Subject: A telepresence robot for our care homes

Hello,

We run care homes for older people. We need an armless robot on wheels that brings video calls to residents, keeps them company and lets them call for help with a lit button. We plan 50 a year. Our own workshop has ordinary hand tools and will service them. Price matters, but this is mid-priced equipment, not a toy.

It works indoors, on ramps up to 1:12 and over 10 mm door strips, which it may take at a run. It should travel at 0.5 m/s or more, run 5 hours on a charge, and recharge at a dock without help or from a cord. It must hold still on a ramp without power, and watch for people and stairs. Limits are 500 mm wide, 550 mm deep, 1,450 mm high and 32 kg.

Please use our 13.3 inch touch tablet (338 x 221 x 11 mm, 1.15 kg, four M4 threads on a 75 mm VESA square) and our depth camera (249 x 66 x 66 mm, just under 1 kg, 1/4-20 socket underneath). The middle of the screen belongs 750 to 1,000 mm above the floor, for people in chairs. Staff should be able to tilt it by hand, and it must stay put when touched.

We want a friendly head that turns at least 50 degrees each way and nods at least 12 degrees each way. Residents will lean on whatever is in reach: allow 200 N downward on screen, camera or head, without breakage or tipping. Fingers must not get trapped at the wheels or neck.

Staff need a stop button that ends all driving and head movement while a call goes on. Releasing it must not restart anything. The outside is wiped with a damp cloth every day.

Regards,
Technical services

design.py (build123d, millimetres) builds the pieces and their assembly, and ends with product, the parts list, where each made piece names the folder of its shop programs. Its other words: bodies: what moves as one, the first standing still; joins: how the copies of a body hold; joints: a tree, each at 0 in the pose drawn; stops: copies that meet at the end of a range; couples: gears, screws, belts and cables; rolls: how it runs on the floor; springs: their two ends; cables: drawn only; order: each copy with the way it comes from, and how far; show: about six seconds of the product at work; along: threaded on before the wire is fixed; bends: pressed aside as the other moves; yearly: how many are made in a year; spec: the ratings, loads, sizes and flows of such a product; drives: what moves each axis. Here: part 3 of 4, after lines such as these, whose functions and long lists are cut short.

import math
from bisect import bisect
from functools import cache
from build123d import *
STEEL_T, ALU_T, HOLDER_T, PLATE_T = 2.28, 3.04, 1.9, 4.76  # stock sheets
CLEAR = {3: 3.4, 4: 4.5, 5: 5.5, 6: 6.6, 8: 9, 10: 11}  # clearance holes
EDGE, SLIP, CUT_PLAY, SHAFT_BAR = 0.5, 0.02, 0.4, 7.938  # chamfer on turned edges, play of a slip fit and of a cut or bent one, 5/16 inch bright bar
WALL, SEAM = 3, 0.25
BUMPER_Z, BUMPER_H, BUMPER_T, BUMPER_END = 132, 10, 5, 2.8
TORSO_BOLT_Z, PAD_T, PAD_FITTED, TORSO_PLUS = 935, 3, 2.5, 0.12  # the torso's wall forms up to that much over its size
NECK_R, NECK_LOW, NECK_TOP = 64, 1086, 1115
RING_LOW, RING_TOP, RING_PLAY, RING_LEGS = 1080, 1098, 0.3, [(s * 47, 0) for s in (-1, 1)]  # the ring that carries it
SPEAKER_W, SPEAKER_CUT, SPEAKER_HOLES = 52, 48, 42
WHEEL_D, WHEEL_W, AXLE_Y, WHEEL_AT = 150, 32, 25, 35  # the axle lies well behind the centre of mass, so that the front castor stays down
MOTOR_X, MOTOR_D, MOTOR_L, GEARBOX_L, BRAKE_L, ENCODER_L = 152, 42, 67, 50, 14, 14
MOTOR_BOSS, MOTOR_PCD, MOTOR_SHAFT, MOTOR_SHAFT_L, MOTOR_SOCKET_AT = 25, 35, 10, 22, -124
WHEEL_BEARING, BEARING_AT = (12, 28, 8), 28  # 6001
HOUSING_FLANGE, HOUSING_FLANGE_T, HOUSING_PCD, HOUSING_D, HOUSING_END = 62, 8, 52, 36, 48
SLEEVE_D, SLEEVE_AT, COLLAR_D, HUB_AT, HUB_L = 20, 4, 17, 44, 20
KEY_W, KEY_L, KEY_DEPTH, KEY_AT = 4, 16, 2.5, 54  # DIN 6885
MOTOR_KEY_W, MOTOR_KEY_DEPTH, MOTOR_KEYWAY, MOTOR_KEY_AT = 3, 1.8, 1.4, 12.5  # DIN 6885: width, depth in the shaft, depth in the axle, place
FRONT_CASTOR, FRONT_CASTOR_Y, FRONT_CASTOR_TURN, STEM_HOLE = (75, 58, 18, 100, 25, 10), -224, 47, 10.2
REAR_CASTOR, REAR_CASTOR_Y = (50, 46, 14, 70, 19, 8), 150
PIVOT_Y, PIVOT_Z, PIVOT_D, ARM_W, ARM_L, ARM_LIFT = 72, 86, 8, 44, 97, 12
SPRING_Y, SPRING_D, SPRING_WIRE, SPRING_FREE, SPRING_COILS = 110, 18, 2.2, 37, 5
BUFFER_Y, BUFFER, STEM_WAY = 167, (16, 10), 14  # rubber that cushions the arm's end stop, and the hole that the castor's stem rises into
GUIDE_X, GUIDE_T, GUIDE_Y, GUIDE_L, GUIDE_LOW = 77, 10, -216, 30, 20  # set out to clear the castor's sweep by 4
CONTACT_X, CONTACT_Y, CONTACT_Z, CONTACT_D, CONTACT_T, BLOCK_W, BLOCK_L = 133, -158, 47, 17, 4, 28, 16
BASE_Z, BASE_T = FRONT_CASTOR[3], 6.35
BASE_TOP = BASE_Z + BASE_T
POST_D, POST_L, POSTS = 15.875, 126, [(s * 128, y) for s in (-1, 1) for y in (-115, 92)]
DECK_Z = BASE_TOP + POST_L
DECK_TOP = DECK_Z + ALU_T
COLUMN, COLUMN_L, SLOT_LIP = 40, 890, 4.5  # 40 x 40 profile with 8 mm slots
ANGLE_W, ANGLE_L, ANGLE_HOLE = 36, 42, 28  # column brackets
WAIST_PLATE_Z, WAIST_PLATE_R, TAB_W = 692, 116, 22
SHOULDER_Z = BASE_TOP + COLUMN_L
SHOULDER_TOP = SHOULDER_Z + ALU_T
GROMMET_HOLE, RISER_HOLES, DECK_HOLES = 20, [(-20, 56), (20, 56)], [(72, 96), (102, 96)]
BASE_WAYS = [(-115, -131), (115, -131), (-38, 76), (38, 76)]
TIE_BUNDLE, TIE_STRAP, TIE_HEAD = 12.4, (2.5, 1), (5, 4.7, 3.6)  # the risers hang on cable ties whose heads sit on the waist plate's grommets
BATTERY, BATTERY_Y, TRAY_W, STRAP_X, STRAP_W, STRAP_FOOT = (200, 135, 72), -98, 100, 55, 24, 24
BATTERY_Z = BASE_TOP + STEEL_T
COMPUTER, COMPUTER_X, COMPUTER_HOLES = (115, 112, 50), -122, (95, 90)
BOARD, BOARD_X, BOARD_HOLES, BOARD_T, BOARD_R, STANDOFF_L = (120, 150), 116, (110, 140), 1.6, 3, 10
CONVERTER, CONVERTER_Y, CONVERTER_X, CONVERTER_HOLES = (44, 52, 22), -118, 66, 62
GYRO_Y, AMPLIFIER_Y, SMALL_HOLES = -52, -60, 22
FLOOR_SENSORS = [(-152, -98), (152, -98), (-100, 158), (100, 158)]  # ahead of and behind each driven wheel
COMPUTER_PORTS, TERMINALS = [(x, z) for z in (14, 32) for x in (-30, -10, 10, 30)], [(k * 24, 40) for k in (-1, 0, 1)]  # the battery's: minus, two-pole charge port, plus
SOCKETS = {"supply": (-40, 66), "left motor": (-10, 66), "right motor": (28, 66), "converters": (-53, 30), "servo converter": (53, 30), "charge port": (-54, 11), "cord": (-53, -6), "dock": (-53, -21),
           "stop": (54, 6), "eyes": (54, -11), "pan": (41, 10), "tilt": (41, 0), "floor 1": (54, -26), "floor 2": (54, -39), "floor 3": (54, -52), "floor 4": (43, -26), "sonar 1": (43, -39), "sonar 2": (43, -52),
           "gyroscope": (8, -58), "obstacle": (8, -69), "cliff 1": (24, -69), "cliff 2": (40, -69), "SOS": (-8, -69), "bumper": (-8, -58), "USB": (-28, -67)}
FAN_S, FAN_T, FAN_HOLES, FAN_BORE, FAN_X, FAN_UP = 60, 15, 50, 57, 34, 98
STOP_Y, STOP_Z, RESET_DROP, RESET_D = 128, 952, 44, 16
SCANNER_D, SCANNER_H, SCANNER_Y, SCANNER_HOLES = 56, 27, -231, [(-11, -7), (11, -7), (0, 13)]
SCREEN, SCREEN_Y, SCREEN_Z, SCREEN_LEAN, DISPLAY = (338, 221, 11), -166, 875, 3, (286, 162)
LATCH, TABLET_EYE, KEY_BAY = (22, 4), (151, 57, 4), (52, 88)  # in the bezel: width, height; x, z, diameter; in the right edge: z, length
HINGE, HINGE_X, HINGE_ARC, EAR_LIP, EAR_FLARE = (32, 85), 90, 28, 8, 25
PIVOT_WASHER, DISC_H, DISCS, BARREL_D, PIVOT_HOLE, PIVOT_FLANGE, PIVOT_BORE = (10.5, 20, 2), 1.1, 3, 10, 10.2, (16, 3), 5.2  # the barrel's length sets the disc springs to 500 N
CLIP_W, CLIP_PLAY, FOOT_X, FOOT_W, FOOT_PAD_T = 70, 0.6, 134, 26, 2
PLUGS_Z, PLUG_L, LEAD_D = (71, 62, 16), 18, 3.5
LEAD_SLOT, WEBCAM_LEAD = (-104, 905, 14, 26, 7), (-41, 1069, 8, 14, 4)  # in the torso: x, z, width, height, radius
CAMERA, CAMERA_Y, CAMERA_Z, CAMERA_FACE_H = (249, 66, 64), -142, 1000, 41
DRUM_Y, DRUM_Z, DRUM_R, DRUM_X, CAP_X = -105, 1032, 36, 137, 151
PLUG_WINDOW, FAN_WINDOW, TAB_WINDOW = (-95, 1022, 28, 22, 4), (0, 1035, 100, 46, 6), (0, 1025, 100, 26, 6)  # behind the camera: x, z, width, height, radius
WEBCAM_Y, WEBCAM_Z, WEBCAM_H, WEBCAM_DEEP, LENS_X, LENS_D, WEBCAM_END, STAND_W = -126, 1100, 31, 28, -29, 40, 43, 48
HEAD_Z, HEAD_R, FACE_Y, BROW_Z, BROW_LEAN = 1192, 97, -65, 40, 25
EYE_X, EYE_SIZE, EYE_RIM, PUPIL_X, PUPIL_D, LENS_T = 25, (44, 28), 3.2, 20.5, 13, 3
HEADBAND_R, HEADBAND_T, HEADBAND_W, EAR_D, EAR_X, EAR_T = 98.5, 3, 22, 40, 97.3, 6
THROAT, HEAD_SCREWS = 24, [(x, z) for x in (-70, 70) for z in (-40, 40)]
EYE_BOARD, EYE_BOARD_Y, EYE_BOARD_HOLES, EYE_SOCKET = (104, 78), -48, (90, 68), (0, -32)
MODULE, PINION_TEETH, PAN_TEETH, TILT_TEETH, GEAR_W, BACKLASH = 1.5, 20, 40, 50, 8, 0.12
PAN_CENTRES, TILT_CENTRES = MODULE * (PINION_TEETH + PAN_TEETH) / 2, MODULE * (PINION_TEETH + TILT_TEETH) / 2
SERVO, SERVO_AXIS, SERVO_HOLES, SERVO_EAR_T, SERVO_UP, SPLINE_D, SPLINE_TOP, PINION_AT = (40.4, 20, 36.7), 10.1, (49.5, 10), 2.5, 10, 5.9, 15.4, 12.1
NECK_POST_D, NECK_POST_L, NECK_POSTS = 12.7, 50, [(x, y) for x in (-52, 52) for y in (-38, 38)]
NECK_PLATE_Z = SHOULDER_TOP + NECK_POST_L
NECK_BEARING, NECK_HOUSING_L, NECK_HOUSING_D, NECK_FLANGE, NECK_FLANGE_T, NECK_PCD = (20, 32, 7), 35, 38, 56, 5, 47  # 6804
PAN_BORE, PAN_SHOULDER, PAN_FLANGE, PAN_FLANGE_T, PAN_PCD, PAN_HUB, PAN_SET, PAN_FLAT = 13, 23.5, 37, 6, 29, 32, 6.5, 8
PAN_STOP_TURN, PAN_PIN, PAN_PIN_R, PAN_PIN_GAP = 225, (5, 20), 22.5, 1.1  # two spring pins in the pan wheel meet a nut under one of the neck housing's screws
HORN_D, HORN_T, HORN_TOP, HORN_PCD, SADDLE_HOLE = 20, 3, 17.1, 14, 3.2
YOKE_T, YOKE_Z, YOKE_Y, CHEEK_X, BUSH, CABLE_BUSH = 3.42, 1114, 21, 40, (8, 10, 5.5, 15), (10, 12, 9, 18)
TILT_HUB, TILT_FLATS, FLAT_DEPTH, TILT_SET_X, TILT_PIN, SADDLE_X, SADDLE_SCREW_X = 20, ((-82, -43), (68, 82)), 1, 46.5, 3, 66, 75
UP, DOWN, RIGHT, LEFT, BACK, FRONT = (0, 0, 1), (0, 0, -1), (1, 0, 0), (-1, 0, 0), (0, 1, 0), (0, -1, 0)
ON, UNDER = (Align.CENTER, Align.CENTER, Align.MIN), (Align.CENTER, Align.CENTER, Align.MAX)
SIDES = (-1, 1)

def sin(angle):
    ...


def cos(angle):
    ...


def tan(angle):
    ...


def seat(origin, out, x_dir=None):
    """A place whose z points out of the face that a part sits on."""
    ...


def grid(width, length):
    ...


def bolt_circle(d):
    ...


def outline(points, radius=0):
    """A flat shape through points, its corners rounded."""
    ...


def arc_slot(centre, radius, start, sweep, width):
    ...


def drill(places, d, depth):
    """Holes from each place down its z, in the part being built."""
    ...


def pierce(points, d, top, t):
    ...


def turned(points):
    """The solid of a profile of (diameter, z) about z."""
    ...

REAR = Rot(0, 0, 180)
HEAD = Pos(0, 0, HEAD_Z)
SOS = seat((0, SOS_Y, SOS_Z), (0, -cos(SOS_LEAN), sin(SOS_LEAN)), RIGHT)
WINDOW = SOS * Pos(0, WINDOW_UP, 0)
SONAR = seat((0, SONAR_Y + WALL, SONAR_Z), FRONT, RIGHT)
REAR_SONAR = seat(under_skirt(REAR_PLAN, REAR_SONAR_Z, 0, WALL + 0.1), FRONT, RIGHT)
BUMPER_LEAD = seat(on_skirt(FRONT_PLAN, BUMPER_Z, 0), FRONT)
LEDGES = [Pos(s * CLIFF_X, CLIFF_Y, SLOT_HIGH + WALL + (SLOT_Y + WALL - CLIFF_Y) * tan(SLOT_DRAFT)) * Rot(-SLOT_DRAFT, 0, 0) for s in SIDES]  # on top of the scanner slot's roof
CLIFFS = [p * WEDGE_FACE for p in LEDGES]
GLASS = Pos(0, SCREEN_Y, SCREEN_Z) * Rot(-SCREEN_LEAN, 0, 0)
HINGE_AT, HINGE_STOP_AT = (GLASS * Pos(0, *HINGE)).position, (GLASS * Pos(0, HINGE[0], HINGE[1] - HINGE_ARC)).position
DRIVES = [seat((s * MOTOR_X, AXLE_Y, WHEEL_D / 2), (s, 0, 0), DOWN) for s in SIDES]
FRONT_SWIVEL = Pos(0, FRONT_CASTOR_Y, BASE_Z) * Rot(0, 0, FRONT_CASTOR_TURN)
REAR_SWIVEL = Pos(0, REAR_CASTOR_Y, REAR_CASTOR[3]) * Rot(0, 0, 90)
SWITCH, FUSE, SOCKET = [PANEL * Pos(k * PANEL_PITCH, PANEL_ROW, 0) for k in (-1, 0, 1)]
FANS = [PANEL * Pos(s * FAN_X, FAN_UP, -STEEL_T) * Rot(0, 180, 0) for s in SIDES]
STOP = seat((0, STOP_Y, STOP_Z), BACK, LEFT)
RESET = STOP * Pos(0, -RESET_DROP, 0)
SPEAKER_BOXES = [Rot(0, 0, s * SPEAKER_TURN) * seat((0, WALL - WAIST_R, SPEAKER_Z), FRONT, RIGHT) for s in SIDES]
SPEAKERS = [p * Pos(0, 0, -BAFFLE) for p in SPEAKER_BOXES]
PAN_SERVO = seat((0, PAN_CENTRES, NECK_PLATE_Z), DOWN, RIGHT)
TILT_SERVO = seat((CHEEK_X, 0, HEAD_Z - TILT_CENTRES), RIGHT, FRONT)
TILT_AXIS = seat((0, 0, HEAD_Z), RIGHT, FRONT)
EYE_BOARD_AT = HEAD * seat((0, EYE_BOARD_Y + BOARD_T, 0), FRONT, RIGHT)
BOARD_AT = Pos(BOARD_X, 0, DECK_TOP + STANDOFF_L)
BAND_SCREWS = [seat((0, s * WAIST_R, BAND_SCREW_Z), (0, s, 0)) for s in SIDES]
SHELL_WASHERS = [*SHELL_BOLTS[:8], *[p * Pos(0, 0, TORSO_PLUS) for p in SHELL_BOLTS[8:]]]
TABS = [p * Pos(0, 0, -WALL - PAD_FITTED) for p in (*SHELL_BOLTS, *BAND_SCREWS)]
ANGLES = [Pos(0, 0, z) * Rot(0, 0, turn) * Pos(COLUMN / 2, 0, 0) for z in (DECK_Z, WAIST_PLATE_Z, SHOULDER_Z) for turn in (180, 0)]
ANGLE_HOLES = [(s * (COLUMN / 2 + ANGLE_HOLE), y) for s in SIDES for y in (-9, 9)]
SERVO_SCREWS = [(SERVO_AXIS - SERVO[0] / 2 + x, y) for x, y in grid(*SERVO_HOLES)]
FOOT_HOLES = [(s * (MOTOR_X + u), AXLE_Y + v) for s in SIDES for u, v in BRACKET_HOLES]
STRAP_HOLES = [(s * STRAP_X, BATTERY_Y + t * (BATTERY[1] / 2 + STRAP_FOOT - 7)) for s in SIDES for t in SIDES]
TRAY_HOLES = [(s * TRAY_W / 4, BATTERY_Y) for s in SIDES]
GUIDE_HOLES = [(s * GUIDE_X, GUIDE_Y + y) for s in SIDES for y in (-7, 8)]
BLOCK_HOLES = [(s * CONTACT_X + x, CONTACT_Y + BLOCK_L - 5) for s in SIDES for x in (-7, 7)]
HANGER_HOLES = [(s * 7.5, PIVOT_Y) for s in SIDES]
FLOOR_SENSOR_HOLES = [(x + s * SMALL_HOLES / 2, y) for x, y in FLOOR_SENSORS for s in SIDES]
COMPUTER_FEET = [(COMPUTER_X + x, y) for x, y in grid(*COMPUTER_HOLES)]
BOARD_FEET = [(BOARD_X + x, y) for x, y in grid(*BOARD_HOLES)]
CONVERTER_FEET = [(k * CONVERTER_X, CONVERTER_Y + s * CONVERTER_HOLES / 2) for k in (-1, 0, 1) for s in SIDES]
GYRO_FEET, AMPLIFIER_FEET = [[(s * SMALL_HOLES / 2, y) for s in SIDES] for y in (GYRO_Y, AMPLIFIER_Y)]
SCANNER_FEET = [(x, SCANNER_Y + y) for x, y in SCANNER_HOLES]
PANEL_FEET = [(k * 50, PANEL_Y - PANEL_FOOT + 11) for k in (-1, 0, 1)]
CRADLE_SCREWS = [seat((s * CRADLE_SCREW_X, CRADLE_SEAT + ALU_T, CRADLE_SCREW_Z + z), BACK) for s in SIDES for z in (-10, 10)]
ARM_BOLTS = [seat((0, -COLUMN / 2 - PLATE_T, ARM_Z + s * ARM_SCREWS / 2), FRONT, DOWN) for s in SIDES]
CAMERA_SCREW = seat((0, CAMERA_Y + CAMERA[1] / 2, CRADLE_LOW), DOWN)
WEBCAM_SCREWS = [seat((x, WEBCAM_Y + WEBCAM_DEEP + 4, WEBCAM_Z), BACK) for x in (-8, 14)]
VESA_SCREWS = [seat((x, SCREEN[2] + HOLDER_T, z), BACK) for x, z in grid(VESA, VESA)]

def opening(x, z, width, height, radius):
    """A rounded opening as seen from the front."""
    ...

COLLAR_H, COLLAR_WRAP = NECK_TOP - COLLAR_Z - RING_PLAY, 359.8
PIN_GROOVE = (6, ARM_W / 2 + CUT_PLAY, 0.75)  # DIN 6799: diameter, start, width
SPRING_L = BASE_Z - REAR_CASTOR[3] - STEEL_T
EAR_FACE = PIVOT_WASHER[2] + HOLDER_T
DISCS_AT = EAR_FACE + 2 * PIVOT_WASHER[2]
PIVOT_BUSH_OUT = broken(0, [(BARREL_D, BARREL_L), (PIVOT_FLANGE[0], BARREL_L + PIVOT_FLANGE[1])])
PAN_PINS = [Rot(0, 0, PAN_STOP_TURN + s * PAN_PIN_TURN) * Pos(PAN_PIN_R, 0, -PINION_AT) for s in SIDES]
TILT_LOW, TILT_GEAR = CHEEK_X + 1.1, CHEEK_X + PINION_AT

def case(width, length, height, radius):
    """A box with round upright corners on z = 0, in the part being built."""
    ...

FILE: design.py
@cache
def make_fan_frame():
    with BuildPart() as frame:
        case(FAN_S, FAN_S, FAN_T, 4)
        drill([(0, 0, FAN_T)], FAN_BORE, FAN_T)
        pierce(grid(FAN_HOLES, FAN_HOLES), 4.3, FAN_T, FAN_T)
        Cylinder(14.5, 2.4, align=ON)
        with PolarLocations(21.5, 3, 30):
            Box(16, 4, 2.4, align=ON)
        Cylinder(1.5, 10, align=ON)
    return frame.part


@cache
def make_fan_rotor():
    with BuildPart() as rotor:
        add(turned([(3.1, 2.5), (29, 2.5), (29, FAN_T - 0.5), (0, FAN_T - 0.5), (0, 10.1), (3.1, 10.1)]))
        with Locations(*[Rot(0, 0, 360 * k / 7) * Pos(20, 0, FAN_T / 2 + 1) * Rot(45, 0, 0) for k in range(7)]):
            Box(14.5, 13, 0.9)
    return rotor.part


@cache
def make_speaker():
    with BuildPart() as speaker:
        case(SPEAKER_W, SPEAKER_W, 2, 5)
        add(turned([(0, 0), (SPEAKER_CUT - 1, 0), (32, -18), (40, -18), (40, -32), (0, -32)]))
        add(turned([(0, 2), (44, 2), (16, -8), (0, -5)]), mode=Mode.SUBTRACT)
        pierce(grid(SPEAKER_HOLES, SPEAKER_HOLES), CLEAR[3], 2, 2)
    return speaker.part


def make_sos_button_body():
    with BuildPart() as body:
        add(turned([(0, -30), (20, -30), (20, -16), (22, -16), (22, 0), (25, 0), (25, 1.4), (23.4, 2.2), (17.2, 2.2), (17.2, -3.4), (0, -3.4)]))
        with Locations(*[(x, y, -30) for x, y in ((-5.5, 0), (5.5, 0), (0, -5.5), (0, 5.5))]):
            Box(0.5, 2.8, 7, align=UNDER)
    return body.part


def make_sos_button_cap():
    return turned([(0, -0.3), (17, -0.3), (17, 2.2), (16.4, 2.5), (0, 2.5)])


def make_stop_body():
    return turned([(0, -13), (22, -13), (22, 0), (29.5, 0), (29.5, 10), (27.5, 11), (18.3, 11), (18.3, 5), (0, 5)])


def make_stop_head():
    with BuildPart() as head:
        add(turned([(0, 10.2), (18, 10.2), (18, 20), (40, 20), (40, 39), (0, 39)]))
        fillet(head.edges().group_by(Axis.Z)[-1], 9.5)
    return head.part


def make_stop_contacts():
    with BuildPart() as contacts:
        with Locations((0, 0, -13)):
            Box(29.5, 29.5, 6, align=UNDER)
            with GridLocations(10, 0, 2, 1):
                Box(9.7, 38, 34, align=UNDER)
    return contacts.part


def make_reset_body():
    with BuildPart() as body:
        add(turned([(0, -26), (14, -26), (14, -15), (RESET_D, -15), (RESET_D, 0), (18, 0), (18, 1.2), (16.4, 2), (12.2, 2), (12.2, -3.1), (0, -3.1)]))
        with Locations(*[(s * 4, 0, -26) for s in SIDES]):
            Box(0.5, 2.8, 7, align=UNDER)
    return body.part


def make_reset_cap():
    return turned([(0, -0.5), (12, -0.5), (12, 2), (11.4, 2.3), (0, 2.3)])


def make_main_switch():
    with BuildPart() as switch:
        add(turned([(0, -17), (23, -17), (23, 0), (26, 0), (25, 2.2), (0, 2.2)]))
        with Locations(Pos(0, 0, 1.5) * Rot(10, 0, 0)):
            Cylinder(9.6, 5)  # rocker
        with Locations(*[(0, s * 3.5, -17) for s in SIDES]):
            Box(6.3, 0.8, 8, align=UNDER)
    return switch.part


def make_fuse_holder():
    return turned([(0, -44), (6, -44), (6, -36), (13, -36), (13, -12), (15, -12), (15, 0), (19, 0), (19, 3), (14, 3), (13, 12), (0, 12)])


def make_charge_socket():
    with BuildPart() as socket:
        add(turned([(0, -12), (10, -12), (10, -7.5), (16, -7.5), (16, -2.5), (19, -2.5), (19, 0), (16, 0), (16, 11.5), (13.2, 11.5), (13.2, 1), (0, 1)]))
        with Locations(*[(s * 3.8, 0, 1) for s in SIDES]):
            Cylinder(1, 8, align=ON)
    return socket.part


def glass_outline():
    """The tablet's front inside its rim, notched for the latch at the bottom."""
    with BuildSketch() as flat:
        RectangleRounded(SCREEN[0] - 3, SCREEN[1] - 3, 10.5)
        with Locations((0, 1.5 - SCREEN[1] / 2)):
            RectangleRounded(LATCH[0], 2 * LATCH[1], 1, mode=Mode.SUBTRACT)
    return flat.sketch


def make_tablet():
    width, height, t = SCREEN
    with BuildPart() as tablet:
        extrude(Plane.XZ * opening(0, 0, width, height, 12), t, dir=BACK)
        fillet(tablet.edges().group_by(Axis.Y)[-1], 4)
        extrude(Plane.XZ * glass_outline(), 1, dir=BACK, mode=Mode.SUBTRACT)
        # Bay in the right edge, with the volume key
        edge = Plane.YZ.offset(width / 2)
        extrude(edge * opening(4, KEY_BAY[0], 5, KEY_BAY[1], 1), 0.8, dir=LEFT, mode=Mode.SUBTRACT)
        extrude(edge * opening(4, KEY_BAY[0], 3, 24, 1.5), 0.8, dir=LEFT)
        drill([p * Pos(0, 0, -HOLDER_T) for p in VESA_SCREWS], 4, 7.5)
        drill([seat((-width / 2, t / 2 - 1, z), LEFT) for z in PLUGS_Z], 4, 8)
    return tablet.part


def make_tablet_glass():
    with BuildPart() as glass:
        extrude(Plane.XZ * glass_outline(), 1, dir=BACK)
        drill([seat((TABLET_EYE[0], 0, TABLET_EYE[1]), FRONT)], TABLET_EYE[2], 0.4)  # the tablet's own camera
        extrude(Plane.XZ * opening(0, 0, *DISPLAY, 0.5), 1, dir=BACK, mode=Mode.SUBTRACT)
    return glass.part


def make_tablet_display():
    with BuildPart() as display:
        extrude(Plane.XZ * opening(0, 0, *DISPLAY, 0.5), 1, dir=BACK)
    return display.part


@cache
def make_plug():
    return turned([(0, -7.5), (4, -7.5), (4, 0), (8.6, 0), (8.6, PLUG_L - 6), (5, PLUG_L), (0, PLUG_L)])


def make_ferrite():
    return turned([(LEAD_D, -9), (8, -9), (11, -7), (11, 7), (8, 9), (LEAD_D, 9)])


def make_depth_camera():
    """Its underside at z = 0, with the feet below that, its face at y = 0: the sensor head above, the microphone bar below."""
    width, deep, height = CAMERA
    neck = height - CAMERA_FACE_H
    with BuildPart() as camera:
        extrude(Plane.YZ * outline([(0, height), (0, neck), (9, neck), (9, neck - 5), (1, neck - 5), (1, 0), (deep, 0), (deep, height)], 0.8), width / 2, both=True)
        extrude(Plane.XZ * opening(0, (neck + height) / 2, width - 3, CAMERA_FACE_H - 3, 1), 1, dir=BACK, mode=Mode.SUBTRACT)
        with Locations(*[(s * (width / 2 - 8), 6, 0) for s in SIDES]):
            Box(12, 7, 2, align=UNDER)  # feet
        # Its fan draws at both ends and blows out at the back
        with Locations(*[(s * width / 2, deep / 2 + 4, z) for s in SIDES for z in range(14, 51, 6)]):
            Box(4, 36, 3, mode=Mode.SUBTRACT)
        with Locations(*[(x, deep, height / 2) for x in range(-42, 43, 7)]):
            Box(4, 4, 36, mode=Mode.SUBTRACT)
        drill([seat((0, deep / 2, 0), DOWN)], 6.35, 9)  # 1/4-20 tripod socket
    return camera.part


def camera_eye():
    return seat((26 - CAMERA[0] / 2, 0, CAMERA[2] - CAMERA_FACE_H / 2), FRONT)


def make_camera_face():
    with BuildPart() as face:
        extrude(Plane.XZ * opening(0, CAMERA[2] - CAMERA_FACE_H / 2, CAMERA[0] - 3, CAMERA_FACE_H - 3, 1), 1, dir=BACK)
        drill([camera_eye()], 28, 1)
    return face.part


def make_camera_lens():
    return turned([(0, -1), (28, -1), (28, 0), (11, 0), (10, -0.4), (0, 0)])


def make_webcam():
    """z points forward from its back."""
    with BuildPart() as webcam:
        with BuildSketch():
            with Locations((LENS_X, 0)):
                Circle(LENS_D / 2)
            with Locations(((LENS_X + WEBCAM_END) / 2, 0)):
                RectangleRounded(WEBCAM_END - LENS_X, WEBCAM_H, 14)
        extrude(amount=WEBCAM_DEEP)
        fillet(webcam.edges().group_by(Axis.Z)[-1], 2.5)
        with Locations((LENS_X, 0, WEBCAM_DEEP)):
            add(turned([(18, -3), (29, -3), (29, 0), (18, 0)]), mode=Mode.SUBTRACT)
        drill([(LENS_X, 0, WEBCAM_DEEP)], 10, 1.5)
        extrude(Plane.XY.offset(WEBCAM_DEEP) * arc_slot((WEBCAM_END + 4, 0), 15, 135, 90, 1.5), 1, dir=DOWN, mode=Mode.SUBTRACT)  # seam of the snapshot key
        extrude(Plane.XY.offset(WEBCAM_DEEP) * arc_slot((LENS_X, 0), 19, -22, 20, 1.5), 1, dir=DOWN, mode=Mode.SUBTRACT)  # microphone
        drill([seat((p.position.X, 0, 0), DOWN) for p in WEBCAM_SCREWS], 3, 7.5)
    return webcam.part


def make_webcam_ring():
    return turned([(18, -3), (29, -3), (29, 0.5), (27, 2), (24, 2), (23, 1), (20, 1), (18, 0)])


# ======== Where the copies are


def up_at(points, z):
    return [seat((x, y, z), UP) for x, y in points]


def down_at(points, z):
    return [seat((x, y, z), DOWN) for x, y in points]


def on(places, points=((0, 0),), z=0):
    """Places at points on each of places, z out from it."""
    return [p * Pos(x, y, z) for p in places for x, y in points]


def behind(places, t):
    """Places on the far side of a wall t thick."""
    return [p * Pos(0, 0, -t) * Rot(180, 0, 0) for p in places]


def across(places, r, z):
    """Places that point along x, r from the axis of each of places."""
    return [p * seat((r, 0, z), RIGHT, UP) for p in places]


def outward(x, y, z):
    return [seat((s * x, y, z), (s, 0, 0), FRONT) for s in SIDES]


def castor_wheels(swivel, sizes):
    return [swivel * seat((sizes[4], 0, sizes[0] / 2 - sizes[3]), (0, s, 0)) for s in SIDES]


HERE, NECK, SERVOS = [Pos(0, 0, 0)], [Pos(0, 0, NECK_PLATE_Z)], [PAN_SERVO, TILT_SERVO]
PLATE_TOPS = (DECK_TOP, WAIST_PLATE_Z + ALU_T, SHOULDER_TOP)
TIE_Z = PLATE_TOPS[1] + 1.5 + TIE_HEAD[1] / 2
COLUMN_BOLTS = [p * seat((STEEL_T, 0, -ANGLE_HOLE), RIGHT, DOWN) for p in ANGLES]
PINIONS = [PAN_SERVO * Rot(0, 0, 180 / PINION_TEETH), TILT_SERVO]
FLOOR_SENSORS_AT = [seat((x, y, BASE_Z), DOWN, RIGHT) for x, y in FLOOR_SENSORS]
CONTACTS = [seat((s * CONTACT_X, CONTACT_Y, CONTACT_Z), FRONT) for s in SIDES]
PIVOTS, STOPS = outward(HINGE_X, HINGE_AT.Y, HINGE_AT.Z), outward(HINGE_X, HINGE_STOP_AT.Y, HINGE_STOP_AT.Z)
CAMERA_AT, WEBCAM_AT = Pos(0, CAMERA_Y, CAMERA_Z), seat((0, WEBCAM_Y + WEBCAM_DEEP, WEBCAM_Z), FRONT, RIGHT)
EYES_AT, COLLAR_PLACE = HEAD * seat((0, FACE_Y, 0), FRONT, RIGHT), outward(TILT_LOW, 0, HEAD_Z)[0]
SET_L, TILT_FLAT = 6, SHAFT_BAR / 2 - FLAT_DEPTH
HEAD_BOSSES = [HEAD * seat((x, 0, z), BACK) for x, z in HEAD_SCREWS]
EYE_POSTS = [HEAD * seat((x, EYE_BOARD_Y, z), BACK) for x, z in grid(*EYE_BOARD_HOLES)]
SADDLES = [HEAD * seat((s * SADDLE_SCREW_X, 0, 0), FRONT) for s in SIDES]
BUTTON_AT, BUMPER_AT = SOS * Pos(0, 0, WALL + 1), Pos(0, 0, BUMPER_Z - BUMPER_H / 2)
WHEEL_BEARINGS = [p * Pos(0, 0, BEARING_AT + k * WHEEL_BEARING[2]) for p in DRIVES for k in (0, 1)]
NECK_SCREWS = [NECK[0] * Rot(0, 0, PAN_STOP_TURN + 90 * k) * Pos(NECK_PCD / 2, 0, 0) for k in range(4)]
NECK_BEARINGS = [NECK[0] * Pos(0, 0, z) for z in (0, NECK_HOUSING_L - NECK_BEARING[2])]
FERRITE_AT = GLASS * seat((-SCREEN[0] / 2 - 27, SCREEN[2] + 7, PLUGS_Z[1] - 19), (-0.5, -0.5, -1))

AT = {
    "Base plate": HERE, "Deck": HERE, "Waist plate": HERE, "Shoulder plate": HERE, "Rear panel": HERE, "Screen arm": HERE, "Neck plate": HERE, "Yoke": HERE, "Cradle": HERE,
    "Castor arm": HERE, "Castor hanger": HERE, "Front skirt": HERE, "Front torso": HERE, "Waist band": HERE, "Rear skirt": [REAR], "Rear torso": [REAR],
    # Frame
    "Column": up_at([(0, 0)], BASE_TOP),
    "Column screw": [seat((0, 0, BASE_Z), DOWN), seat((0, 0, SHOULDER_TOP), UP)],
    "Column bracket": ANGLES,
    "Slot nut": [*on(COLUMN_BOLTS, z=-STEEL_T - SLOT_LIP), *on(ARM_BOLTS, z=-PLATE_T - SLOT_LIP)],
    "Slot screw": COLUMN_BOLTS,
    "Arm screw": ARM_BOLTS,
    "Plate screw": [p for z in PLATE_TOPS for p in up_at(ANGLE_HOLES, z)],
    "Deck post": up_at(POSTS, BASE_TOP),
    "Deck post screw": [*down_at(POSTS, BASE_Z), *up_at(POSTS, DECK_TOP)],
    "Grommet": [*up_at(DECK_HOLES, DECK_TOP), *[p for z in PLATE_TOPS for p in up_at(RISER_HOLES, z)]],
    "Base grommet": up_at(BASE_WAYS, BASE_TOP),
    "Cable tie": [seat((x, y, TIE_Z), FRONT, RIGHT) for x, y in RISER_HOLES],
    "Bracket nut": [p for z in PLATE_TOPS for p in down_at(ANGLE_HOLES, z - ALU_T - STEEL_T)],
    "Clinch nut": behind(TABS, ALU_T),
    "Shell pad": TABS,  # they take up the formed shells' scatter
    "Shell washer": SHELL_WASHERS,
    "Shell bolt": on(SHELL_WASHERS, z=1),
    "Band washer": BAND_SCREWS,
    "Band screw": on(BAND_SCREWS, z=1.2),
    # Wheel drives
    "Motor bracket": DRIVES, "Gearbox": DRIVES, "Gearbox shaft": DRIVES, "Bearing housing": DRIVES, "Axle": DRIVES, "Wheel centre": DRIVES, "Tyre": DRIVES,
    "Motor": [DRIVES[0] * Rot(0, 0, 180), DRIVES[1]],  # both sockets face the rear
    "Wheel disc": on(DRIVES, z=HUB_AT + HUB_L - 4),
    "Motor key": across(DRIVES, MOTOR_SHAFT / 2 - MOTOR_KEY_DEPTH, MOTOR_KEY_AT),
    "Bracket screw": up_at(FOOT_HOLES, BASE_TOP + PLATE_T),
    "Gearbox screw": on(DRIVES, bolt_circle(MOTOR_PCD), PLATE_T),
    "Housing screw": on(DRIVES, bolt_circle(HOUSING_PCD), PLATE_T + HOUSING_FLANGE_T),
    "Wheel bearing outer": WHEEL_BEARINGS, "Wheel bearing inner": WHEEL_BEARINGS,
    "Circlip": on(DRIVES, z=HUB_AT),
    "Key": across(DRIVES, WHEEL_BEARING[0] / 2 - KEY_DEPTH, KEY_AT),
    # The key carries the torque; screw and lock washer only hold the wheel against the bearings
    "Hub washer": on(DRIVES, z=HUB_AT + HUB_L),
    "Hub lock washer": on(DRIVES, z=HUB_AT + HUB_L + 1),

    "Hub screw": on(DRIVES, z=HUB_AT + HUB_L + 2.8),
    # Castors
    "Front castor stem": [FRONT_SWIVEL], "Front castor body": [FRONT_SWIVEL], "Rear castor stem": [REAR_SWIVEL], "Rear castor body": [REAR_SWIVEL],
    "Front castor wheel": castor_wheels(FRONT_SWIVEL, FRONT_CASTOR), "Front castor tread": castor_wheels(FRONT_SWIVEL, FRONT_CASTOR),
    "Rear castor wheel": castor_wheels(REAR_SWIVEL, REAR_CASTOR), "Rear castor tread": castor_wheels(REAR_SWIVEL, REAR_CASTOR),
    "Front castor nut": on([FRONT_SWIVEL], z=BASE_T),
    "Rear castor nut": on([REAR_SWIVEL], z=STEEL_T),
    "Hanger screw": down_at(HANGER_HOLES, BASE_Z - STEEL_T),
    "Pivot pin": [seat((0, PIVOT_Y, PIVOT_Z), RIGHT)],
    "Pin clip": outward(PIN_GROOVE[1], PIVOT_Y, PIVOT_Z),
    "Castor spring": up_at([(0, SPRING_Y)], BASE_Z - SPRING_L),
    "Spring bolt": down_at([(0, SPRING_Y)], BASE_Z),
    "Spring bolt nut": up_at([(0, SPRING_Y)], BASE_TOP),
    "Arm buffer": up_at([(0, BUFFER_Y)], BASE_Z),
    # Docking
    "Dock guide": [Pos(s * GUIDE_X, GUIDE_Y, BASE_Z) for s in SIDES],
    "Contact block": [Pos(s * CONTACT_X, CONTACT_Y, BASE_Z) for s in SIDES],
    "Tapping screw": up_at([*GUIDE_HOLES, *BLOCK_HOLES], BASE_TOP),
    "Charge contact": CONTACTS,
    "Contact screw": on(CONTACTS, z=CONTACT_T),
    "Contact nut": behind(CONTACTS, 8),
    # Battery and electrics
    "Battery tray": [Pos(0, BATTERY_Y, BASE_TOP)],
    "Tray screw": up_at(TRAY_HOLES, BATTERY_Z),
    "Battery": [Pos(0, BATTERY_Y, BATTERY_Z)],
    "Battery strap": [Pos(s * STRAP_X, BATTERY_Y, BASE_TOP) for s in SIDES],
    "Strap pad": [Pos(s * STRAP_X, BATTERY_Y, BATTERY_Z + BATTERY[2] + PAD_FITTED - PAD_T) for s in SIDES],
    "Strap screw": up_at(STRAP_HOLES, BATTERY_Z),
    "Floor sensor": FLOOR_SENSORS_AT,
    "Floor sensor screw": down_at(FLOOR_SENSOR_HOLES, BASE_Z - 3),
    "Computer": [Pos(COMPUTER_X, 0, DECK_TOP)],
    "Computer screw": down_at(COMPUTER_FEET, DECK_Z),
    "Standoff": [Pos(x, y, DECK_TOP) for x, y in BOARD_FEET],
    "Controller board": [BOARD_AT],
    "Board screw": [*up_at(BOARD_FEET, DECK_TOP + STANDOFF_L + BOARD_T), *on(EYE_POSTS, z=BOARD_T)],
    "Converter 19 V": [Pos(-CONVERTER_X, CONVERTER_Y, DECK_TOP)], "Converter 12 V": [Pos(0, CONVERTER_Y, DECK_TOP)], "Converter 6 V": [Pos(CONVERTER_X, CONVERTER_Y, DECK_TOP)],
    "Gyroscope": [Pos(0, GYRO_Y, DECK_TOP)],
    "Amplifier": [Pos(0, AMPLIFIER_Y, PLATE_TOPS[1])],
    "Module screw": [*up_at([*CONVERTER_FEET, *GYRO_FEET], DECK_TOP + 3), *up_at(AMPLIFIER_FEET, PLATE_TOPS[1] + 3)],
    "Laser scanner": [Pos(0, SCANNER_Y, DECK_TOP)],
    "Scanner screw": down_at(SCANNER_FEET, DECK_Z),
    "Panel screw": down_at(PANEL_FEET, DECK_Z),
    "Panel nut": [*up_at(PANEL_FEET, DECK_TOP + STEEL_T), *behind(on(FANS, grid(FAN_HOLES, FAN_HOLES)), STEEL_T)],
    "Main switch": [SWITCH], "Fuse holder": [FUSE], "Fuse holder nut": behind([FUSE], STEEL_T), "Charge socket": on([SOCKET], z=-STEEL_T), "Socket nut": [SOCKET],
    "Fan frame": FANS, "Fan rotor": FANS,
    "Fan screw": on(FANS, grid(FAN_HOLES, FAN_HOLES), FAN_T),
    "Stop button body": [STOP], "Stop button head": [STOP], "Stop button contacts": [STOP], "Stop button nut": behind([STOP], ALU_T),
    "Reset button body": [RESET], "Reset button cap": [RESET], "Reset button nut": behind([RESET], ALU_T),
    "Speaker box": SPEAKER_BOXES, "Speaker": SPEAKERS,
    "Speaker screw": on(SPEAKERS, grid(SPEAKER_HOLES, SPEAKER_HOLES), 2),
    # On the skirts
    "SOS disc": [SOS], "SOS button body": [BUTTON_AT], "SOS button cap": [BUTTON_AT], "SOS button nut": behind([SOS], WALL),
    "Groove window": [WINDOW], "Obstacle sensor": on([WINDOW], z=-WALL - 12), "Sonar": [SONAR, REAR * REAR_SONAR],
    "Bumper": [BUMPER_AT], "Bumper switch": [BUMPER_AT],
    "Sensor wedge": LEDGES, "Cliff sensor": CLIFFS,
    "Cliff sensor screw": on(CLIFFS, [(s * SMALL_HOLES / 2, 0) for s in SIDES], 3),
    # Screen
    "Tablet": [GLASS], "Tablet glass": [GLASS], "Tablet display": [GLASS], "Screen holder": [GLASS],
    "Foot pad": [GLASS * Pos(s * FOOT_X, 3, -SCREEN[1] / 2 - FOOT_PAD_T) for s in SIDES],
    "Tablet screw": [GLASS * p for p in VESA_SCREWS],
    "Plug": [GLASS * seat((-SCREEN[0] / 2, SCREEN[2] / 2 - 1, z), LEFT) for z in PLUGS_Z],
    "Ferrite": [FERRITE_AT],
    "Friction washer": [*PIVOTS, *on(PIVOTS, z=EAR_FACE)],
    "Pivot washer": on(PIVOTS, z=EAR_FACE + PIVOT_WASHER[2]),
    "Disc spring": [p * Pos(0, 0, DISCS_AT + (k + k % 2) * DISC_H) * Rot(180 * k, 0, 0) for p in PIVOTS for k in range(DISCS)],
    "Pivot bush": PIVOTS,
    "Pivot screw": on(PIVOTS, z=PIVOT_BUSH_OUT[-1][1]),
    "Pivot nut": behind(PIVOTS, PLATE_T),
    "Stop screw": STOPS,
    "Stop nut": behind(STOPS, PLATE_T),
    # Cradle
    "End cap": outward(DRUM_X, DRUM_Y, DRUM_Z),
    "Cradle insert": on(CRADLE_SCREWS, z=-ALU_T),
    "Cradle screw": CRADLE_SCREWS,
    "Depth camera": [CAMERA_AT], "Depth camera face": [CAMERA_AT], "Depth camera lens": [CAMERA_AT * camera_eye()],
    "Camera screw": [CAMERA_SCREW],
    "Webcam": [WEBCAM_AT], "Webcam ring": [WEBCAM_AT * Pos(LENS_X, 0, WEBCAM_DEEP)],
    "Webcam screw": WEBCAM_SCREWS,
    # Pan and tilt
    "Neck post": up_at(NECK_POSTS, SHOULDER_TOP),
    "Neck post screw": [*down_at(NECK_POSTS, SHOULDER_Z), *up_at(NECK_POSTS, NECK_PLATE_Z + PLATE_T)],
    "Neck housing": NECK, "Pan shaft": NECK, "Pan wheel": NECK,
    "Neck screw": on(NECK_SCREWS[1:], z=PLATE_T + NECK_FLANGE_T),
    "Pan stop screw": on(NECK_SCREWS[:1], z=PLATE_T + NECK_FLANGE_T), "Pan stop nut": behind(NECK_SCREWS[:1], 0),
    "Pan stop pin": [NECK[0] * p * Pos(0, 0, PINION_AT - PAN_PIN_GAP) * Rot(0, 0, -90) for p in PAN_PINS],
    "Neck bearing outer": NECK_BEARINGS, "Neck bearing inner": NECK_BEARINGS,
    "Servo case": SERVOS, "Servo output": SERVOS,
    # The servos shift on their screws to set the backlash
    "Servo washer": on(SERVOS, SERVO_SCREWS, SERVO_EAR_T),
    "Servo screw": on(SERVOS, SERVO_SCREWS, SERVO_EAR_T + 0.5),
    "Servo horn": PINIONS, "Pinion": PINIONS,
    "Horn screw": on(PINIONS, z=HORN_TOP),
    "Pinion screw": on(PINIONS, bolt_circle(HORN_PCD), PINION_AT + GEAR_W),
    "Yoke screw": up_at(bolt_circle(PAN_PCD), YOKE_Z + YOKE_T),
    "Cable bush": up_at([(0, 0)], YOKE_Z + YOKE_T),
    "Bush": outward(CHEEK_X, 0, HEAD_Z),
    "Tilt shaft": [TILT_AXIS], "Tilt wheel": [TILT_AXIS], "Shaft collar": [COLLAR_PLACE],
    "Tilt pin": across([TILT_AXIS], TILT_HUB / 2, TILT_SET_X),
    "Set screw": [*across(NECK, NECK_BEARING[0] / 2 - FLAT_DEPTH + SET_L, -PAN_SET), *across([TILT_AXIS], TILT_FLAT + SET_L, -TILT_SET_X)],
    "Collar ring": HERE, "Neck collar": [Pos(0, 0, NECK_TOP - COLLAR_H) * Rot(0, 0, 90)],
    "Ring screw": up_at(RING_LEGS, RING_LOW + WALL),
    # Head
    "Face shell": [HEAD], "Rear head shell": [HEAD], "Visor": [HEAD], "Headband": [HEAD],
    "Head insert": [*HEAD_BOSSES, *EYE_POSTS, *on(SADDLES, z=-BUSH[0] / 2 - 0.05)],
    "Saddle screw": on(SADDLES, z=TILT_FLAT),
    "Head screw": on(HEAD_BOSSES, z=4),
    "Ear screw": outward(EAR_X + EAR_T - 2.5, 0, HEAD_Z),
    "Eye board": [EYE_BOARD_AT], "Eye rim": [EYES_AT], "Eye lens": on([EYES_AT], z=0.6 - LENS_T),
    "Pupil": on([EYES_AT], [(s * PUPIL_X, 0) for s in SIDES], 0.6),
}


# ======== The product's description


def names(*pieces):
    return [f"{piece}-{k + 1}" for piece in pieces for k in range(len(AT[piece]))]


def xyz(v):
    return [round(c, 3) for c in v]


def way(place, sign=1):
    return xyz(Plane(place).z_dir * sign)


def bought(name, finish, material, grams, **more):
    return {"bought": name, "finish": finish, "material": material, "grams": grams, **more}


def thread(d, pitch, start, end, male=False):
    return {"male": male, "d": d, "pitch": pitch, "from": list(start), "to": list(end)}


def along_z(d, pitch, start, end, male=False):
    return [thread(d, pitch, (0, 0, start), (0, 0, end), male)]


def pairs(first, second, how):
    return [[a, b, how] for a, b in zip(first, second)]


def to(copy, how, others):
    return [[other, copy, how] for other in others]


def hinge(name, parent, place, axis=None, **more):
    return {"name": name, "type": "hinge", "on": parent, "moves": name, "at": xyz(place.position), "axis": list(axis or way(place)), **more}


def fit(piece, *picks, travel=30, sign=1):
    """Steps in which the copies picked, or all, come in along their own axes."""
    ways = {}
    for k in picks or range(1, len(AT[piece]) + 1):
        ways.setdefault(tuple(way(AT[piece][k - 1], sign)), []).append(f"{piece}-{k}")
    return [{"put": copies, "from": list(axis), "travel": travel} for axis, copies in ways.items()]


def put(copies, axis=None, travel=60, **more):
    return {"put": [copies] if isinstance(copies, str) else copies, **({"from": list(axis), "travel": travel} if axis else {}), **more}


def group(name, *steps):
    return {"group": name, "steps": list(steps)}


def drive_steps(k):
    """Builds the left (1) or right (2) wheel drive."""
    out, four = way(DRIVES[k - 1]), range(4 * k - 3, 4 * k + 1)
    inward, key_path = [-c for c in out], [[0, 0, -3], [30 * c for c in out]]
    return [
        group(f"hub {k}", put(f"Bearing housing-{k}"), *[put([f"Wheel bearing outer-{n}", f"Wheel bearing inner-{n}"], out, 30) for n in (2 * k - 1, 2 * k)],
              *fit("Circlip", k), put(f"Axle-{k}", inward, 80)),
        group(f"drive {k}", put(f"Motor bracket-{k}"), put([f"Gearbox-{k}", f"Motor-{k}", f"Gearbox shaft-{k}"], inward, 70), *fit("Gearbox screw", *four),
              put(f"Motor key-{k}", path=key_path), put(f"@hub {k}", out, 40), *fit("Housing screw", *four, travel=60), put(f"Key-{k}", path=key_path)),
    ]


def wheel_steps(k):
    return [put([f"Wheel centre-{k}", f"Tyre-{k}"], way(DRIVES[k - 1])), *fit("Hub washer", k), *fit("Hub lock washer", k), *fit("Hub screw", k), *fit("Wheel disc", k)]


def plate_steps(plate, tabs, grommets):
    """A plate with the nuts and pads of its tabs, and its grommets."""
    return [put(f"{plate}-1"), *fit("Clinch nut", *tabs, travel=10), *fit("Shell pad", *tabs, travel=10), *fit("Grommet", *grommets, travel=15)]


def servo_steps(k):
    four = range(4 * k - 3, 4 * k + 1)
    return [put([f"Servo case-{k}", f"Servo output-{k}"], way(SERVOS[k - 1])), *fit("Servo washer", *four), *fit("Servo screw", *four),
            *fit("Servo horn", k), *fit("Horn screw", k), *fit("Pinion", k), *fit("Pinion screw", *four)]


def pivot_steps(k):
    """Stacks the springs and washers of one screen pivot on its bush."""
    inward = way(PIVOTS[k - 1], -1)
    stack = [*[f"Disc spring-{DISCS * k - n}" for n in range(DISCS)], f"Pivot washer-{k}", f"Friction washer-{k + 2}"]
    return group(f"pivot {k}", put(f"Pivot bush-{k}"), *[put(copy, inward, 20) for copy in stack])


def shell_steps(*bolts):
    return [*fit("Shell washer", *bolts), *fit("Shell bolt", *bolts)]


def wheel_body(k):
    return [*[f"{piece}-{k}" for piece in ("Axle", "Gearbox shaft", "Motor key", "Key", "Wheel centre", "Tyre", "Wheel disc", "Hub washer", "Hub lock washer", "Hub screw")], *[f"Wheel bearing inner-{n}" for n in (2 * k - 1, 2 * k)]]


def castor(end):
    return names(*[f"{end} castor {part}" for part in ("stem", "body", "wheel", "tread")])


WHITE, BLACK, GREY, ZINC, ALU = "white plastic", "black plastic", "dark grey plastic", "zinc steel", "aluminium"
WHITE_PAINT, BLACK_PAINT, RUBBER = "white paint", "black paint", "black rubber"
AL_SHEET, AL_BAR, STEEL_SHEET, STEEL_BAR = "aluminium 5052-H32", "aluminium 6061-T6", "steel DC01", "stainless steel 303"
GEAR_MOTOR = "planetary gear motor 42 mm, 24 V, 71 to 1, 80 rpm, 3.7 N m, keyed 10 mm shaft, encoder, spring-applied brake 0.06 N m 3 W"
SERVO_UNIT = "hobby servo standard 60 g, digital, 270 deg, 2 N m"
STOP_UNIT = "emergency stop button for a 22 mm hole, mushroom head, latching, 2 NC, 6 A"
SOS_UNIT = "push button for a 22 mm hole, momentary, 5 A, red lamp 24 V"
RESET_UNIT = "push button for a 16 mm hole, momentary, flush, 3 A"
FRONT_UNIT, REAR_UNIT = "twin-wheel castor 75, soft tread, M10 stem, 75 kg", "twin-wheel castor 50, soft tread, M8 stem, 40 kg"
WHEEL_UNIT = "drive wheel 150 x 32, rubber tyre on a nylon centre, bore 12 with keyway"
TABLET_UNIT = "touch tablet 13.3 inch, 19 V 25 W, VESA 75"
CAMERA_UNIT = "depth camera bar 249 x 66 x 66 with four microphones, 12 V 15 W, USB 3"
WEBCAM_UNIT = "webcam 2 megapixel, 5 V 1 W, USB"
FAN_UNIT = "axial fan 60 x 60 x 15, 12 V, 28 m3/h"
SOCKET_UNIT = "round panel socket for a 16 mm hole, 2 pins, 7 A"
FUSE_UNIT = "panel fuse holder 6.3 x 32 with a 10 A slow fuse"
WASHER_15 = bought("large or penny washer ISO7093 M5, 15 x 1, zinc steel", ZINC, "mild steel S235", 1.2)
TAB_PLATES = ["Deck-1"] * 4 + ["Waist plate-1"] * 4 + ["Shoulder plate-1"] * 4 + ["Waist plate-1"] * 2
# Screws without a lock nut, jam nut or lock washer have a nylon locking patch, set screws too; they are listed and drawn plain
STANDARD = {
    "ISO4762 M3x6": ("Board screw", "Module screw", "Horn screw", "Pinion screw"), "ISO4762 M3x8": ("Floor sensor screw", "Computer screw", "Servo screw", "Yoke screw", "Head screw"),
    "ISO4762 M3x10": ("Webcam screw",), "ISO4762 M3x12": ("Saddle screw",), "ISO4762 M4x8": ("Panel screw", "Cradle screw"), "ISO4762 M4x10": ("Gearbox screw", "Neck screw"),
    "ISO4762 M4x12": ("Housing screw",), "ISO4762 M4x20": ("Fan screw", "Pan stop screw"), "ISO4762 M4x35": ("Ring screw",), "ISO4762 M5x8": ("Hanger screw", "Strap screw", "Stop screw"), "ISO4762 M5x10": ("Plate screw",),
    "ISO4762 M5x12": ("Bracket screw", "Neck post screw"), "ISO4762 M5x16": ("Shell bolt",), "ISO4762 M6x12": ("Slot screw",), "ISO4762 M6x16": ("Deck post screw", "Arm screw"), "ISO4762 M5x25": ("Pivot screw",),
    "ISO7380 M4x8": ("Tablet screw",), "ISO7380 M4x10": ("Ear screw",),
    "ISO7380 M5x12": ("Hub screw",), "ISO7380 M5x16": ("Band screw",), "ISO7380 M8x20": ("Column screw",),
    "ISO10642 M3x8": ("Tray screw", "Scanner screw"), "ISO10642 M4x20": ("Contact screw",), "ISO4026 M4x6": ("Set screw",), "TAPPING 3.5x16": ("Tapping screw",),
    "TAPPING 2.9x9.5": ("Speaker screw", "Cliff sensor screw"), "FOOT 16x10": ("Arm buffer",),
    "ISO10511 M4": ("Contact nut", "Pan stop nut"), "ISO7040 M8": ("Rear castor nut",), "ISO7040 M10": ("Front castor nut",),
    "ISO4035 M6": ("Spring bolt nut",), "ISO7089 M3": ("Servo washer",), "ISO7089 M10": ("Pivot washer",), "DIN6799 6": ("Pin clip",), "CLINCH M4": ("Panel nut",), "CLINCH M5": ("Clinch nut", "Bracket nut", "Pivot nut", "Stop nut"),
    "INSERT M3x5": ("Head insert",), "INSERT M4x6": ("Cradle insert",),
    "BEARING 6001": ("Wheel bearing outer", "Wheel bearing inner"), "BEARING 6804": ("Neck bearing outer", "Neck bearing inner"),
}
BRIGHT = {"Shell bolt": ZINC, "Band screw": ZINC, "Contact screw": "copper"}
MADE = {
    ("ABS", WHITE): ("Front skirt", "Rear skirt", "Front torso", "Rear torso"),
    ("PETG", "#1f74bd plastic"): ("Waist band",),
    ("resin", WHITE_PAINT): ("Face shell", "Rear head shell"),
    ("resin", BLACK_PAINT): ("Visor", "Eye rim", "Pupil"),
    ("PA12", WHITE_PAINT): ("Cradle", "End cap", "SOS disc"),
    ("PA12", BLACK): ("Headband", "Dock guide", "Contact block", "Speaker box", "Sensor wedge", "Collar ring"),
    ("acrylic", "#fbfbff plastic"): ("Eye lens",),
    ("acrylic", BLACK): ("Groove window",),
    ("rubber", "#a81c28 plastic"): ("Bumper",),
    ("rubber", RUBBER): ("Shell pad", "Strap pad"),
    ("rubber", WHITE): ("Neck collar",),
    ("silicone", WHITE): ("Foot pad",),
    (AL_SHEET, ALU): ("Deck", "Waist plate", "Shoulder plate", "Screen arm", "Screen holder", "Neck plate", "Wheel disc"),
    (STEEL_SHEET, ZINC): ("Column bracket", "Battery tray", "Battery strap", "Rear panel", "Castor arm", "Castor hanger"),
    ("mild steel S235", ZINC): ("Base plate", "Motor bracket", "Yoke"),
    ("aluminium 6063-T6", ALU): ("Column",),
    (AL_BAR, ALU): ("Deck post", "Neck post", "Bearing housing", "Neck housing", "Pan shaft", "Pan wheel", "Tilt wheel"),
    (STEEL_BAR, "stainless steel"): ("Axle", "Pivot pin", "Tilt shaft", "Pivot bush"),
    ("copper", "copper"): ("Charge contact",),
    ("acetal (POM)", WHITE): ("Pinion",),
    ("spring steel", "blackened steel"): ("Castor spring",),
    ("FR4", "green plastic"): ("Controller board", "Eye board"),
}


# ======== Harness


def lead(d, *route, finish=RUBBER):
    """A cable along straight runs between corners; a body's name in the route holds for the corners after it."""
    body, stations = "base", []
    for item in route:
        if isinstance(item, str):
            body = item
        else:
            stations.append((body, Vector(item)))
    spots = [p for _, p in stations]
    runs = [b - a for a, b in zip(spots, spots[1:])]
    room = [run.length * (0.95 if k in (0, len(runs) - 1) else 0.49) for k, run in enumerate(runs)]
    through = [(*stations[0], runs[0])]
    for k, (body, corner) in enumerate(stations[1:-1]):
        if runs[k].get_angle(runs[k + 1]) < 0.01:
            through.append((body, corner, runs[k]))
            continue
        reach = min(6 * d * max(1, tan(runs[k].get_angle(runs[k + 1]) / 2)), room[k], room[k + 1])
        through += [(body, corner - runs[k].normalized() * reach, runs[k]), (body, corner + runs[k + 1].normalized() * reach, runs[k + 1])]
    return {"d": d, "finish": finish, "through": [[body, xyz(p), xyz(run.normalized())] for body, p, run in [*through, (*stations[-1], runs[-1])]]}


def spot(place, x=0, y=0, z=0):
    return (place * Pos(x, y, z)).position


def socket(name, rise, aside=0):
    """Straight up from a socket of the controller board."""
    x, y = SOCKETS[name]
    return [spot(BOARD_AT, x + aside, y, BOARD_T + z) for z in (0, rise)]


def port(k, reach):
    """Straight back from a socket of the computer."""
    x, z = COMPUTER_PORTS[k]
    return [(COMPUTER_X + x, COMPUTER[1] / 2 - 2 + y, DECK_TOP + z) for y in (0, reach)]


def terminal(k, rise, x=0, y=0):
    return [spot(AT["Battery"][0], TERMINALS[k][0] + x, TERMINALS[k][1] + y, BATTERY[2] + 6 + z) for z in (0, rise)]


def converter(k, x, z, reach):
    """Straight back from converter k: 0 gives 19 V, 1 gives 12 V, 2 gives 6 V."""
    return [((k - 1) * CONVERTER_X + x, CONVERTER_Y + CONVERTER[1] / 2 + y, DECK_TOP + z) for y in (0, reach)]


def rise(hole, turn, low, high, r=4.6):
    """Up through a cable way, beside its other cables, and through the tie at the waist."""
    return [(hole[0] + r * cos(turn), hole[1] + r * sin(turn), z) for z in (low, TIE_Z, high) if low <= z <= high]


def back(route):
    return route[::-1]


def to_tablet(k, z):
    """Past the screen arm, out of the torso and round to a plug."""
    edge, y = -SCREEN[0] / 2 - PLUG_L, SCREEN[2] / 2 - 1
    loop = [spot(FERRITE_AT, z=-24), spot(FERRITE_AT, z=27)] if k == 2 else [spot(GLASS, edge - 18, y + 28, PLUGS_Z[k]), spot(GLASS, edge - 18, y, PLUGS_Z[k])]
    return [(LEAD_SLOT[0], 30, z), (LEAD_SLOT[0], -122, z), "screen", *loop, spot(GLASS, edge, y, PLUGS_Z[k])]


RED, DATA, POWER = "red plastic", *RISER_HOLES
LOW_LEFT, LOW_RIGHT, REAR_LEFT, REAR_RIGHT = BASE_WAYS
ABOVE, CAMERA_BACK = SHOULDER_TOP + 16, CAMERA_Y + CAMERA[1]
# Rails. 25.6 V, 10 A slow fuse: battery, fuse, main switch, controller board. From the board:
#   25.6 V, 7.5 A fuse, through two force-guided relays in series to all four drives: a bridge for each wheel motor (2.1 A steady, limited to 3.5 A), and the
#     converter that gives both servos 6 V 6 A, back over the board. Each contact of the stop button opens one relay's coil circuit. The relays hold themselves,
#     so only the reset button starts them again; the microcontroller reads their back contacts, and lets neither close if one has stuck
#   25.6 V, 7.5 A fuse, to two converters: 19 V 5 A for computer and tablet; 12 V 5 A for depth camera and fans
#   25.6 V, 1.1 A resettable fuse, for the relays' coils, the SOS lamp, the eye board, which a transistor dims, and both wheel brakes (0.12 A each). The brakes
#     hang on the second relay and close at a stop or without power; the reset button, held down, frees them so that the robot can be pushed
#   5 V, 2 A for the microcontroller, encoders, floor and cliff sensors, sonars, obstacle sensor and gyroscope; SOS button and bumper switch are inputs
# USB from the computer, 5 V: microcontroller, scanner, depth camera, webcam, tablet, and the amplifier that feeds both speakers
# Charging, 29.2 V 5 A: hem contacts and rear socket each pass a diode on the board, then a 7.5 A fuse, to the battery's charge port, so neither makes the
#   other live. The microcontroller reads both, and holds the wheels while the cord is in
# A lead holds all cores of its unit, supply and return; the keyed plugs and ring terminals at the ends are left off
CABLES = [
    # Battery, fuse, switch, board
    lead(3.5, *terminal(2, 24), (44, -20, 210), (44, 30, 200), *rise(POWER, 0, 200, 262, 0), spot(FUSE, z=-75), spot(FUSE, z=-44), finish=RED),
    lead(3.5, spot(FUSE, 0, 6.5, -28), spot(FUSE, 0, 36, -34), spot(SWITCH, 0, 36, -55), spot(SWITCH, 0, 3.5, -55), spot(SWITCH, 0, 3.5, -25), finish=RED),
    lead(3.5, spot(SWITCH, 0, -3.5, -25), spot(SWITCH, 0, -3.5, -48), (56, 100, 288), *back(socket("supply", 41, 3.6)), finish=RED),
    lead(3.5, *terminal(0, 24), (-44, -20, 210), (-44, 30, 200), *rise(DATA, 0, 200, 270, 3), (20, 80, 278), *back(socket("supply", 33, -3.6))),
    # Charging
    lead(4, spot(SOCKET, z=-14), spot(SOCKET, z=-56), (-30, 96, 308), (44, 40, 308), *back(socket("cord", 61))),
    *[lead(3, (s * CONTACT_X, CONTACT_Y + 16, CONTACT_Z), (s * CONTACT_X, -122, CONTACT_Z + 6), *rise(hole, 270, 72, 204), (s * 66, 36, 196), *rise(riser, 270, 190, 284 + 3 * s, 5), (44, 24, 284 + 3 * s),
           *back(socket("dock", 37 + 3 * s, 2 * s)), finish=finish) for s, hole, riser, finish in ((-1, LOW_LEFT, DATA, RUBBER), (1, LOW_RIGHT, POWER, RED))],
    lead(4, *socket("charge port", 50), (30, 42, 297), *back(rise(DATA, 180, 185, 297, 3)), (-56, 30, 185), (-56, -28, 220), *back(terminal(1, 33, 0, 4))),
    # Wheel motors with their brakes and encoders
    *[lead(5, (s * (MOTOR_X + MOTOR_SOCKET_AT), AXLE_Y + MOTOR_D / 2 + 4.5, WHEEL_D / 2), *rise(hole, 90 - 90 * s, 72, 150 - 10 * s, -3), *rise(DECK_HOLES[0], 90 - 90 * s, 190, 300 + 5 * s, 3), *back(socket(name, 53 + 5 * s)))
      for s, hole, name in ((-1, REAR_LEFT, "left motor"), (1, REAR_RIGHT, "right motor"))],
    # Floor sensors
    *[lead(2.5, (x, y - 8, BASE_Z - 7), (x, y - 27, BASE_Z - 12), *rise(hole, 90, 78, 170), (hole[0], 72, 175), *rise(DECK_HOLES[1], turn, 195, 282 + 5 * k), *back(socket(f"floor {k}", 35 + 5 * k)))
      for k, (x, y), hole, turn in zip((1, 2), FLOOR_SENSORS, BASE_WAYS, (180, 270))],
    *[lead(2.5, (x, y - 8, BASE_Z - 7), (x, 100, BASE_Z - 12), *rise(hole, 90 - 90 * s, 78, 126), *rise(DECK_HOLES[1], 45 - 45 * s, 170, 282 + 5 * k), *back(socket(f"floor {k}", 35 + 5 * k)))
      for k, s, (x, y), hole in zip((3, 4), SIDES, FLOOR_SENSORS[2:], BASE_WAYS[2:])],
    # Converters
    lead(4, *socket("converters", 26), (40, 0, 273), (40, -50, 273), *back(converter(1, 15, 13, 26))),
    lead(4, *converter(1, 15, 6, 22), *back(converter(0, 15, 13, 22))),
    lead(4, *socket("servo converter", 66), (100, -50, 313), (81, -74, 290), *back(converter(2, 15, 18, 15))),
    lead(4, *converter(0, -15, 6, 22), (-52, -60, 262), (-52, 78, 262), *back(port(3, 28))),
    *[lead(2.5, *converter(1, -17, z, 14), (-34, -40, 268 + z), (-34, 100, 268 + z), spot(fan, 0, -52, FAN_T / 2), spot(fan, 0, -FAN_S / 2, FAN_T / 2)) for fan, z in zip(FANS, (5, 9))],
    # On the deck
    lead(4, spot(BOARD_AT, *SOCKETS["USB"], BOARD_T + 3), spot(BOARD_AT, SOCKETS["USB"][0], -87, BOARD_T + 6), (90, -88, 310), (-58, -30, 300), (-58, 92, 290), *back(port(7, 40))),
    lead(3, (0, SCANNER_Y + SCANNER_D / 2 - 1, DECK_TOP + 12), (0, -170, DECK_TOP + 12), (-33, -160, 270), (-46, -60, 280), (-46, 100, 262), *back(port(2, 46))),
    lead(2.5, (0, GYRO_Y, DECK_TOP + 8), (0, GYRO_Y, 274), *back(socket("gyroscope", 27))),
    # Skirts, with slack to take them off
    lead(3, spot(BUTTON_AT, z=-37), spot(BUTTON_AT, z=-70), (50, -70, 380), *back(socket("SOS", 55))),
    lead(3, spot(SONAR, z=-18), spot(SONAR, z=-60), (50, -110, 340), *back(socket("sonar 1", 45))),
    lead(3, spot(REAR * REAR_SONAR, z=-18), spot(REAR * REAR_SONAR, z=-60), *rise(DECK_HOLES[0], 90, 165, 320, 5.5), *back(socket("sonar 2", 73))),
    *[lead(3, spot(place, z=10), spot(place, z=50), (90, -120, 318 + 4 * k), *back(socket(f"cliff {k}", 56 + 4 * k))) for k, place in enumerate(CLIFFS, 1)],
    lead(2.5, spot(BUMPER_LEAD), spot(BUMPER_LEAD, z=-40), (34, -180, 150), (34, -180, 296), *back(socket("bumper", 49))),
    lead(3, spot(WINDOW, z=-WALL - 12), spot(WINDOW, z=-60), (70, -50, 420), *back(socket("obstacle", 50))),
    # Power up the column
    lead(3.5, *socket("stop", 70), *rise(POWER, 0, 360, STOP_Z - 20), (5, 58, STOP_Z + 8), (5, STOP_Y - 47, STOP_Z + 8)),  # both stop contacts, and two cores that go on to the reset button
    lead(2.5, spot(STOP, 0, -12, -47), spot(STOP, 0, -12, -62), spot(RESET, z=-62), spot(RESET, z=-33)),
    lead(3, *socket("pan", 60), *rise(POWER, 60, 345, ABOVE), (36, 72, 1036), (36, 72, 1066), (32, PAN_CENTRES, 1070), spot(PAN_SERVO, SERVO[0] / 2 - SERVO_AXIS, 0, -21)),
    lead(3, *socket("tilt", 65), *rise(POWER, 300, 375, ABOVE), (2, 0, ABOVE), "pan", (2, 0, 1143), spot(TILT_SERVO, 0, -3.5, SERVO_UP - SERVO[2])),
    lead(3, *socket("eyes", 75), *rise(POWER, 240, 390, ABOVE + 3), (-2, 0, ABOVE + 3), "pan", (-2, 0, 1176), "tilt", spot(EYE_BOARD_AT, *EYE_SOCKET, -20), spot(EYE_BOARD_AT, *EYE_SOCKET)),
    lead(3.5, *converter(1, -15, 14, 30), (34, -36, 290), *rise(POWER, 120, 330, ABOVE + 3), (-10, 84, 1018), (-88, 62, 1022), (PLUG_WINDOW[0] + 6, -20, 1022), (PLUG_WINDOW[0] + 6, CAMERA_BACK, 1022)),
    lead(LEAD_D, *converter(0, -15, 14, 16), (-40, -50, 320), (-40, 36, 340), *rise(POWER, 180, 400, 860), (-10, 80, 912), *to_tablet(0, 912)),
    # Data up the column
    lead(4, *port(4, 34), *rise(DATA, 90, 330, ABOVE + 6), (-96, 50, 1022), (PLUG_WINDOW[0] - 6, -20, 1022), (PLUG_WINDOW[0] - 6, CAMERA_BACK, 1022)),
    lead(3, *port(5, 30), *rise(DATA, 162, 345, ABOVE - 3), (-72, 52, 1034), (-72, -30, 1058), (WEBCAM_LEAD[0], -52, 1071), (WEBCAM_LEAD[0], -112, 1071), (WEBCAM_LEAD[0], -112, 1084)),
    lead(LEAD_D, *port(6, 26), *rise(DATA, 234, 360, 905), *to_tablet(1, 905)),
    lead(LEAD_D, *port(1, 52), *rise(DATA, 306, 375, 898), *to_tablet(2, 898)),
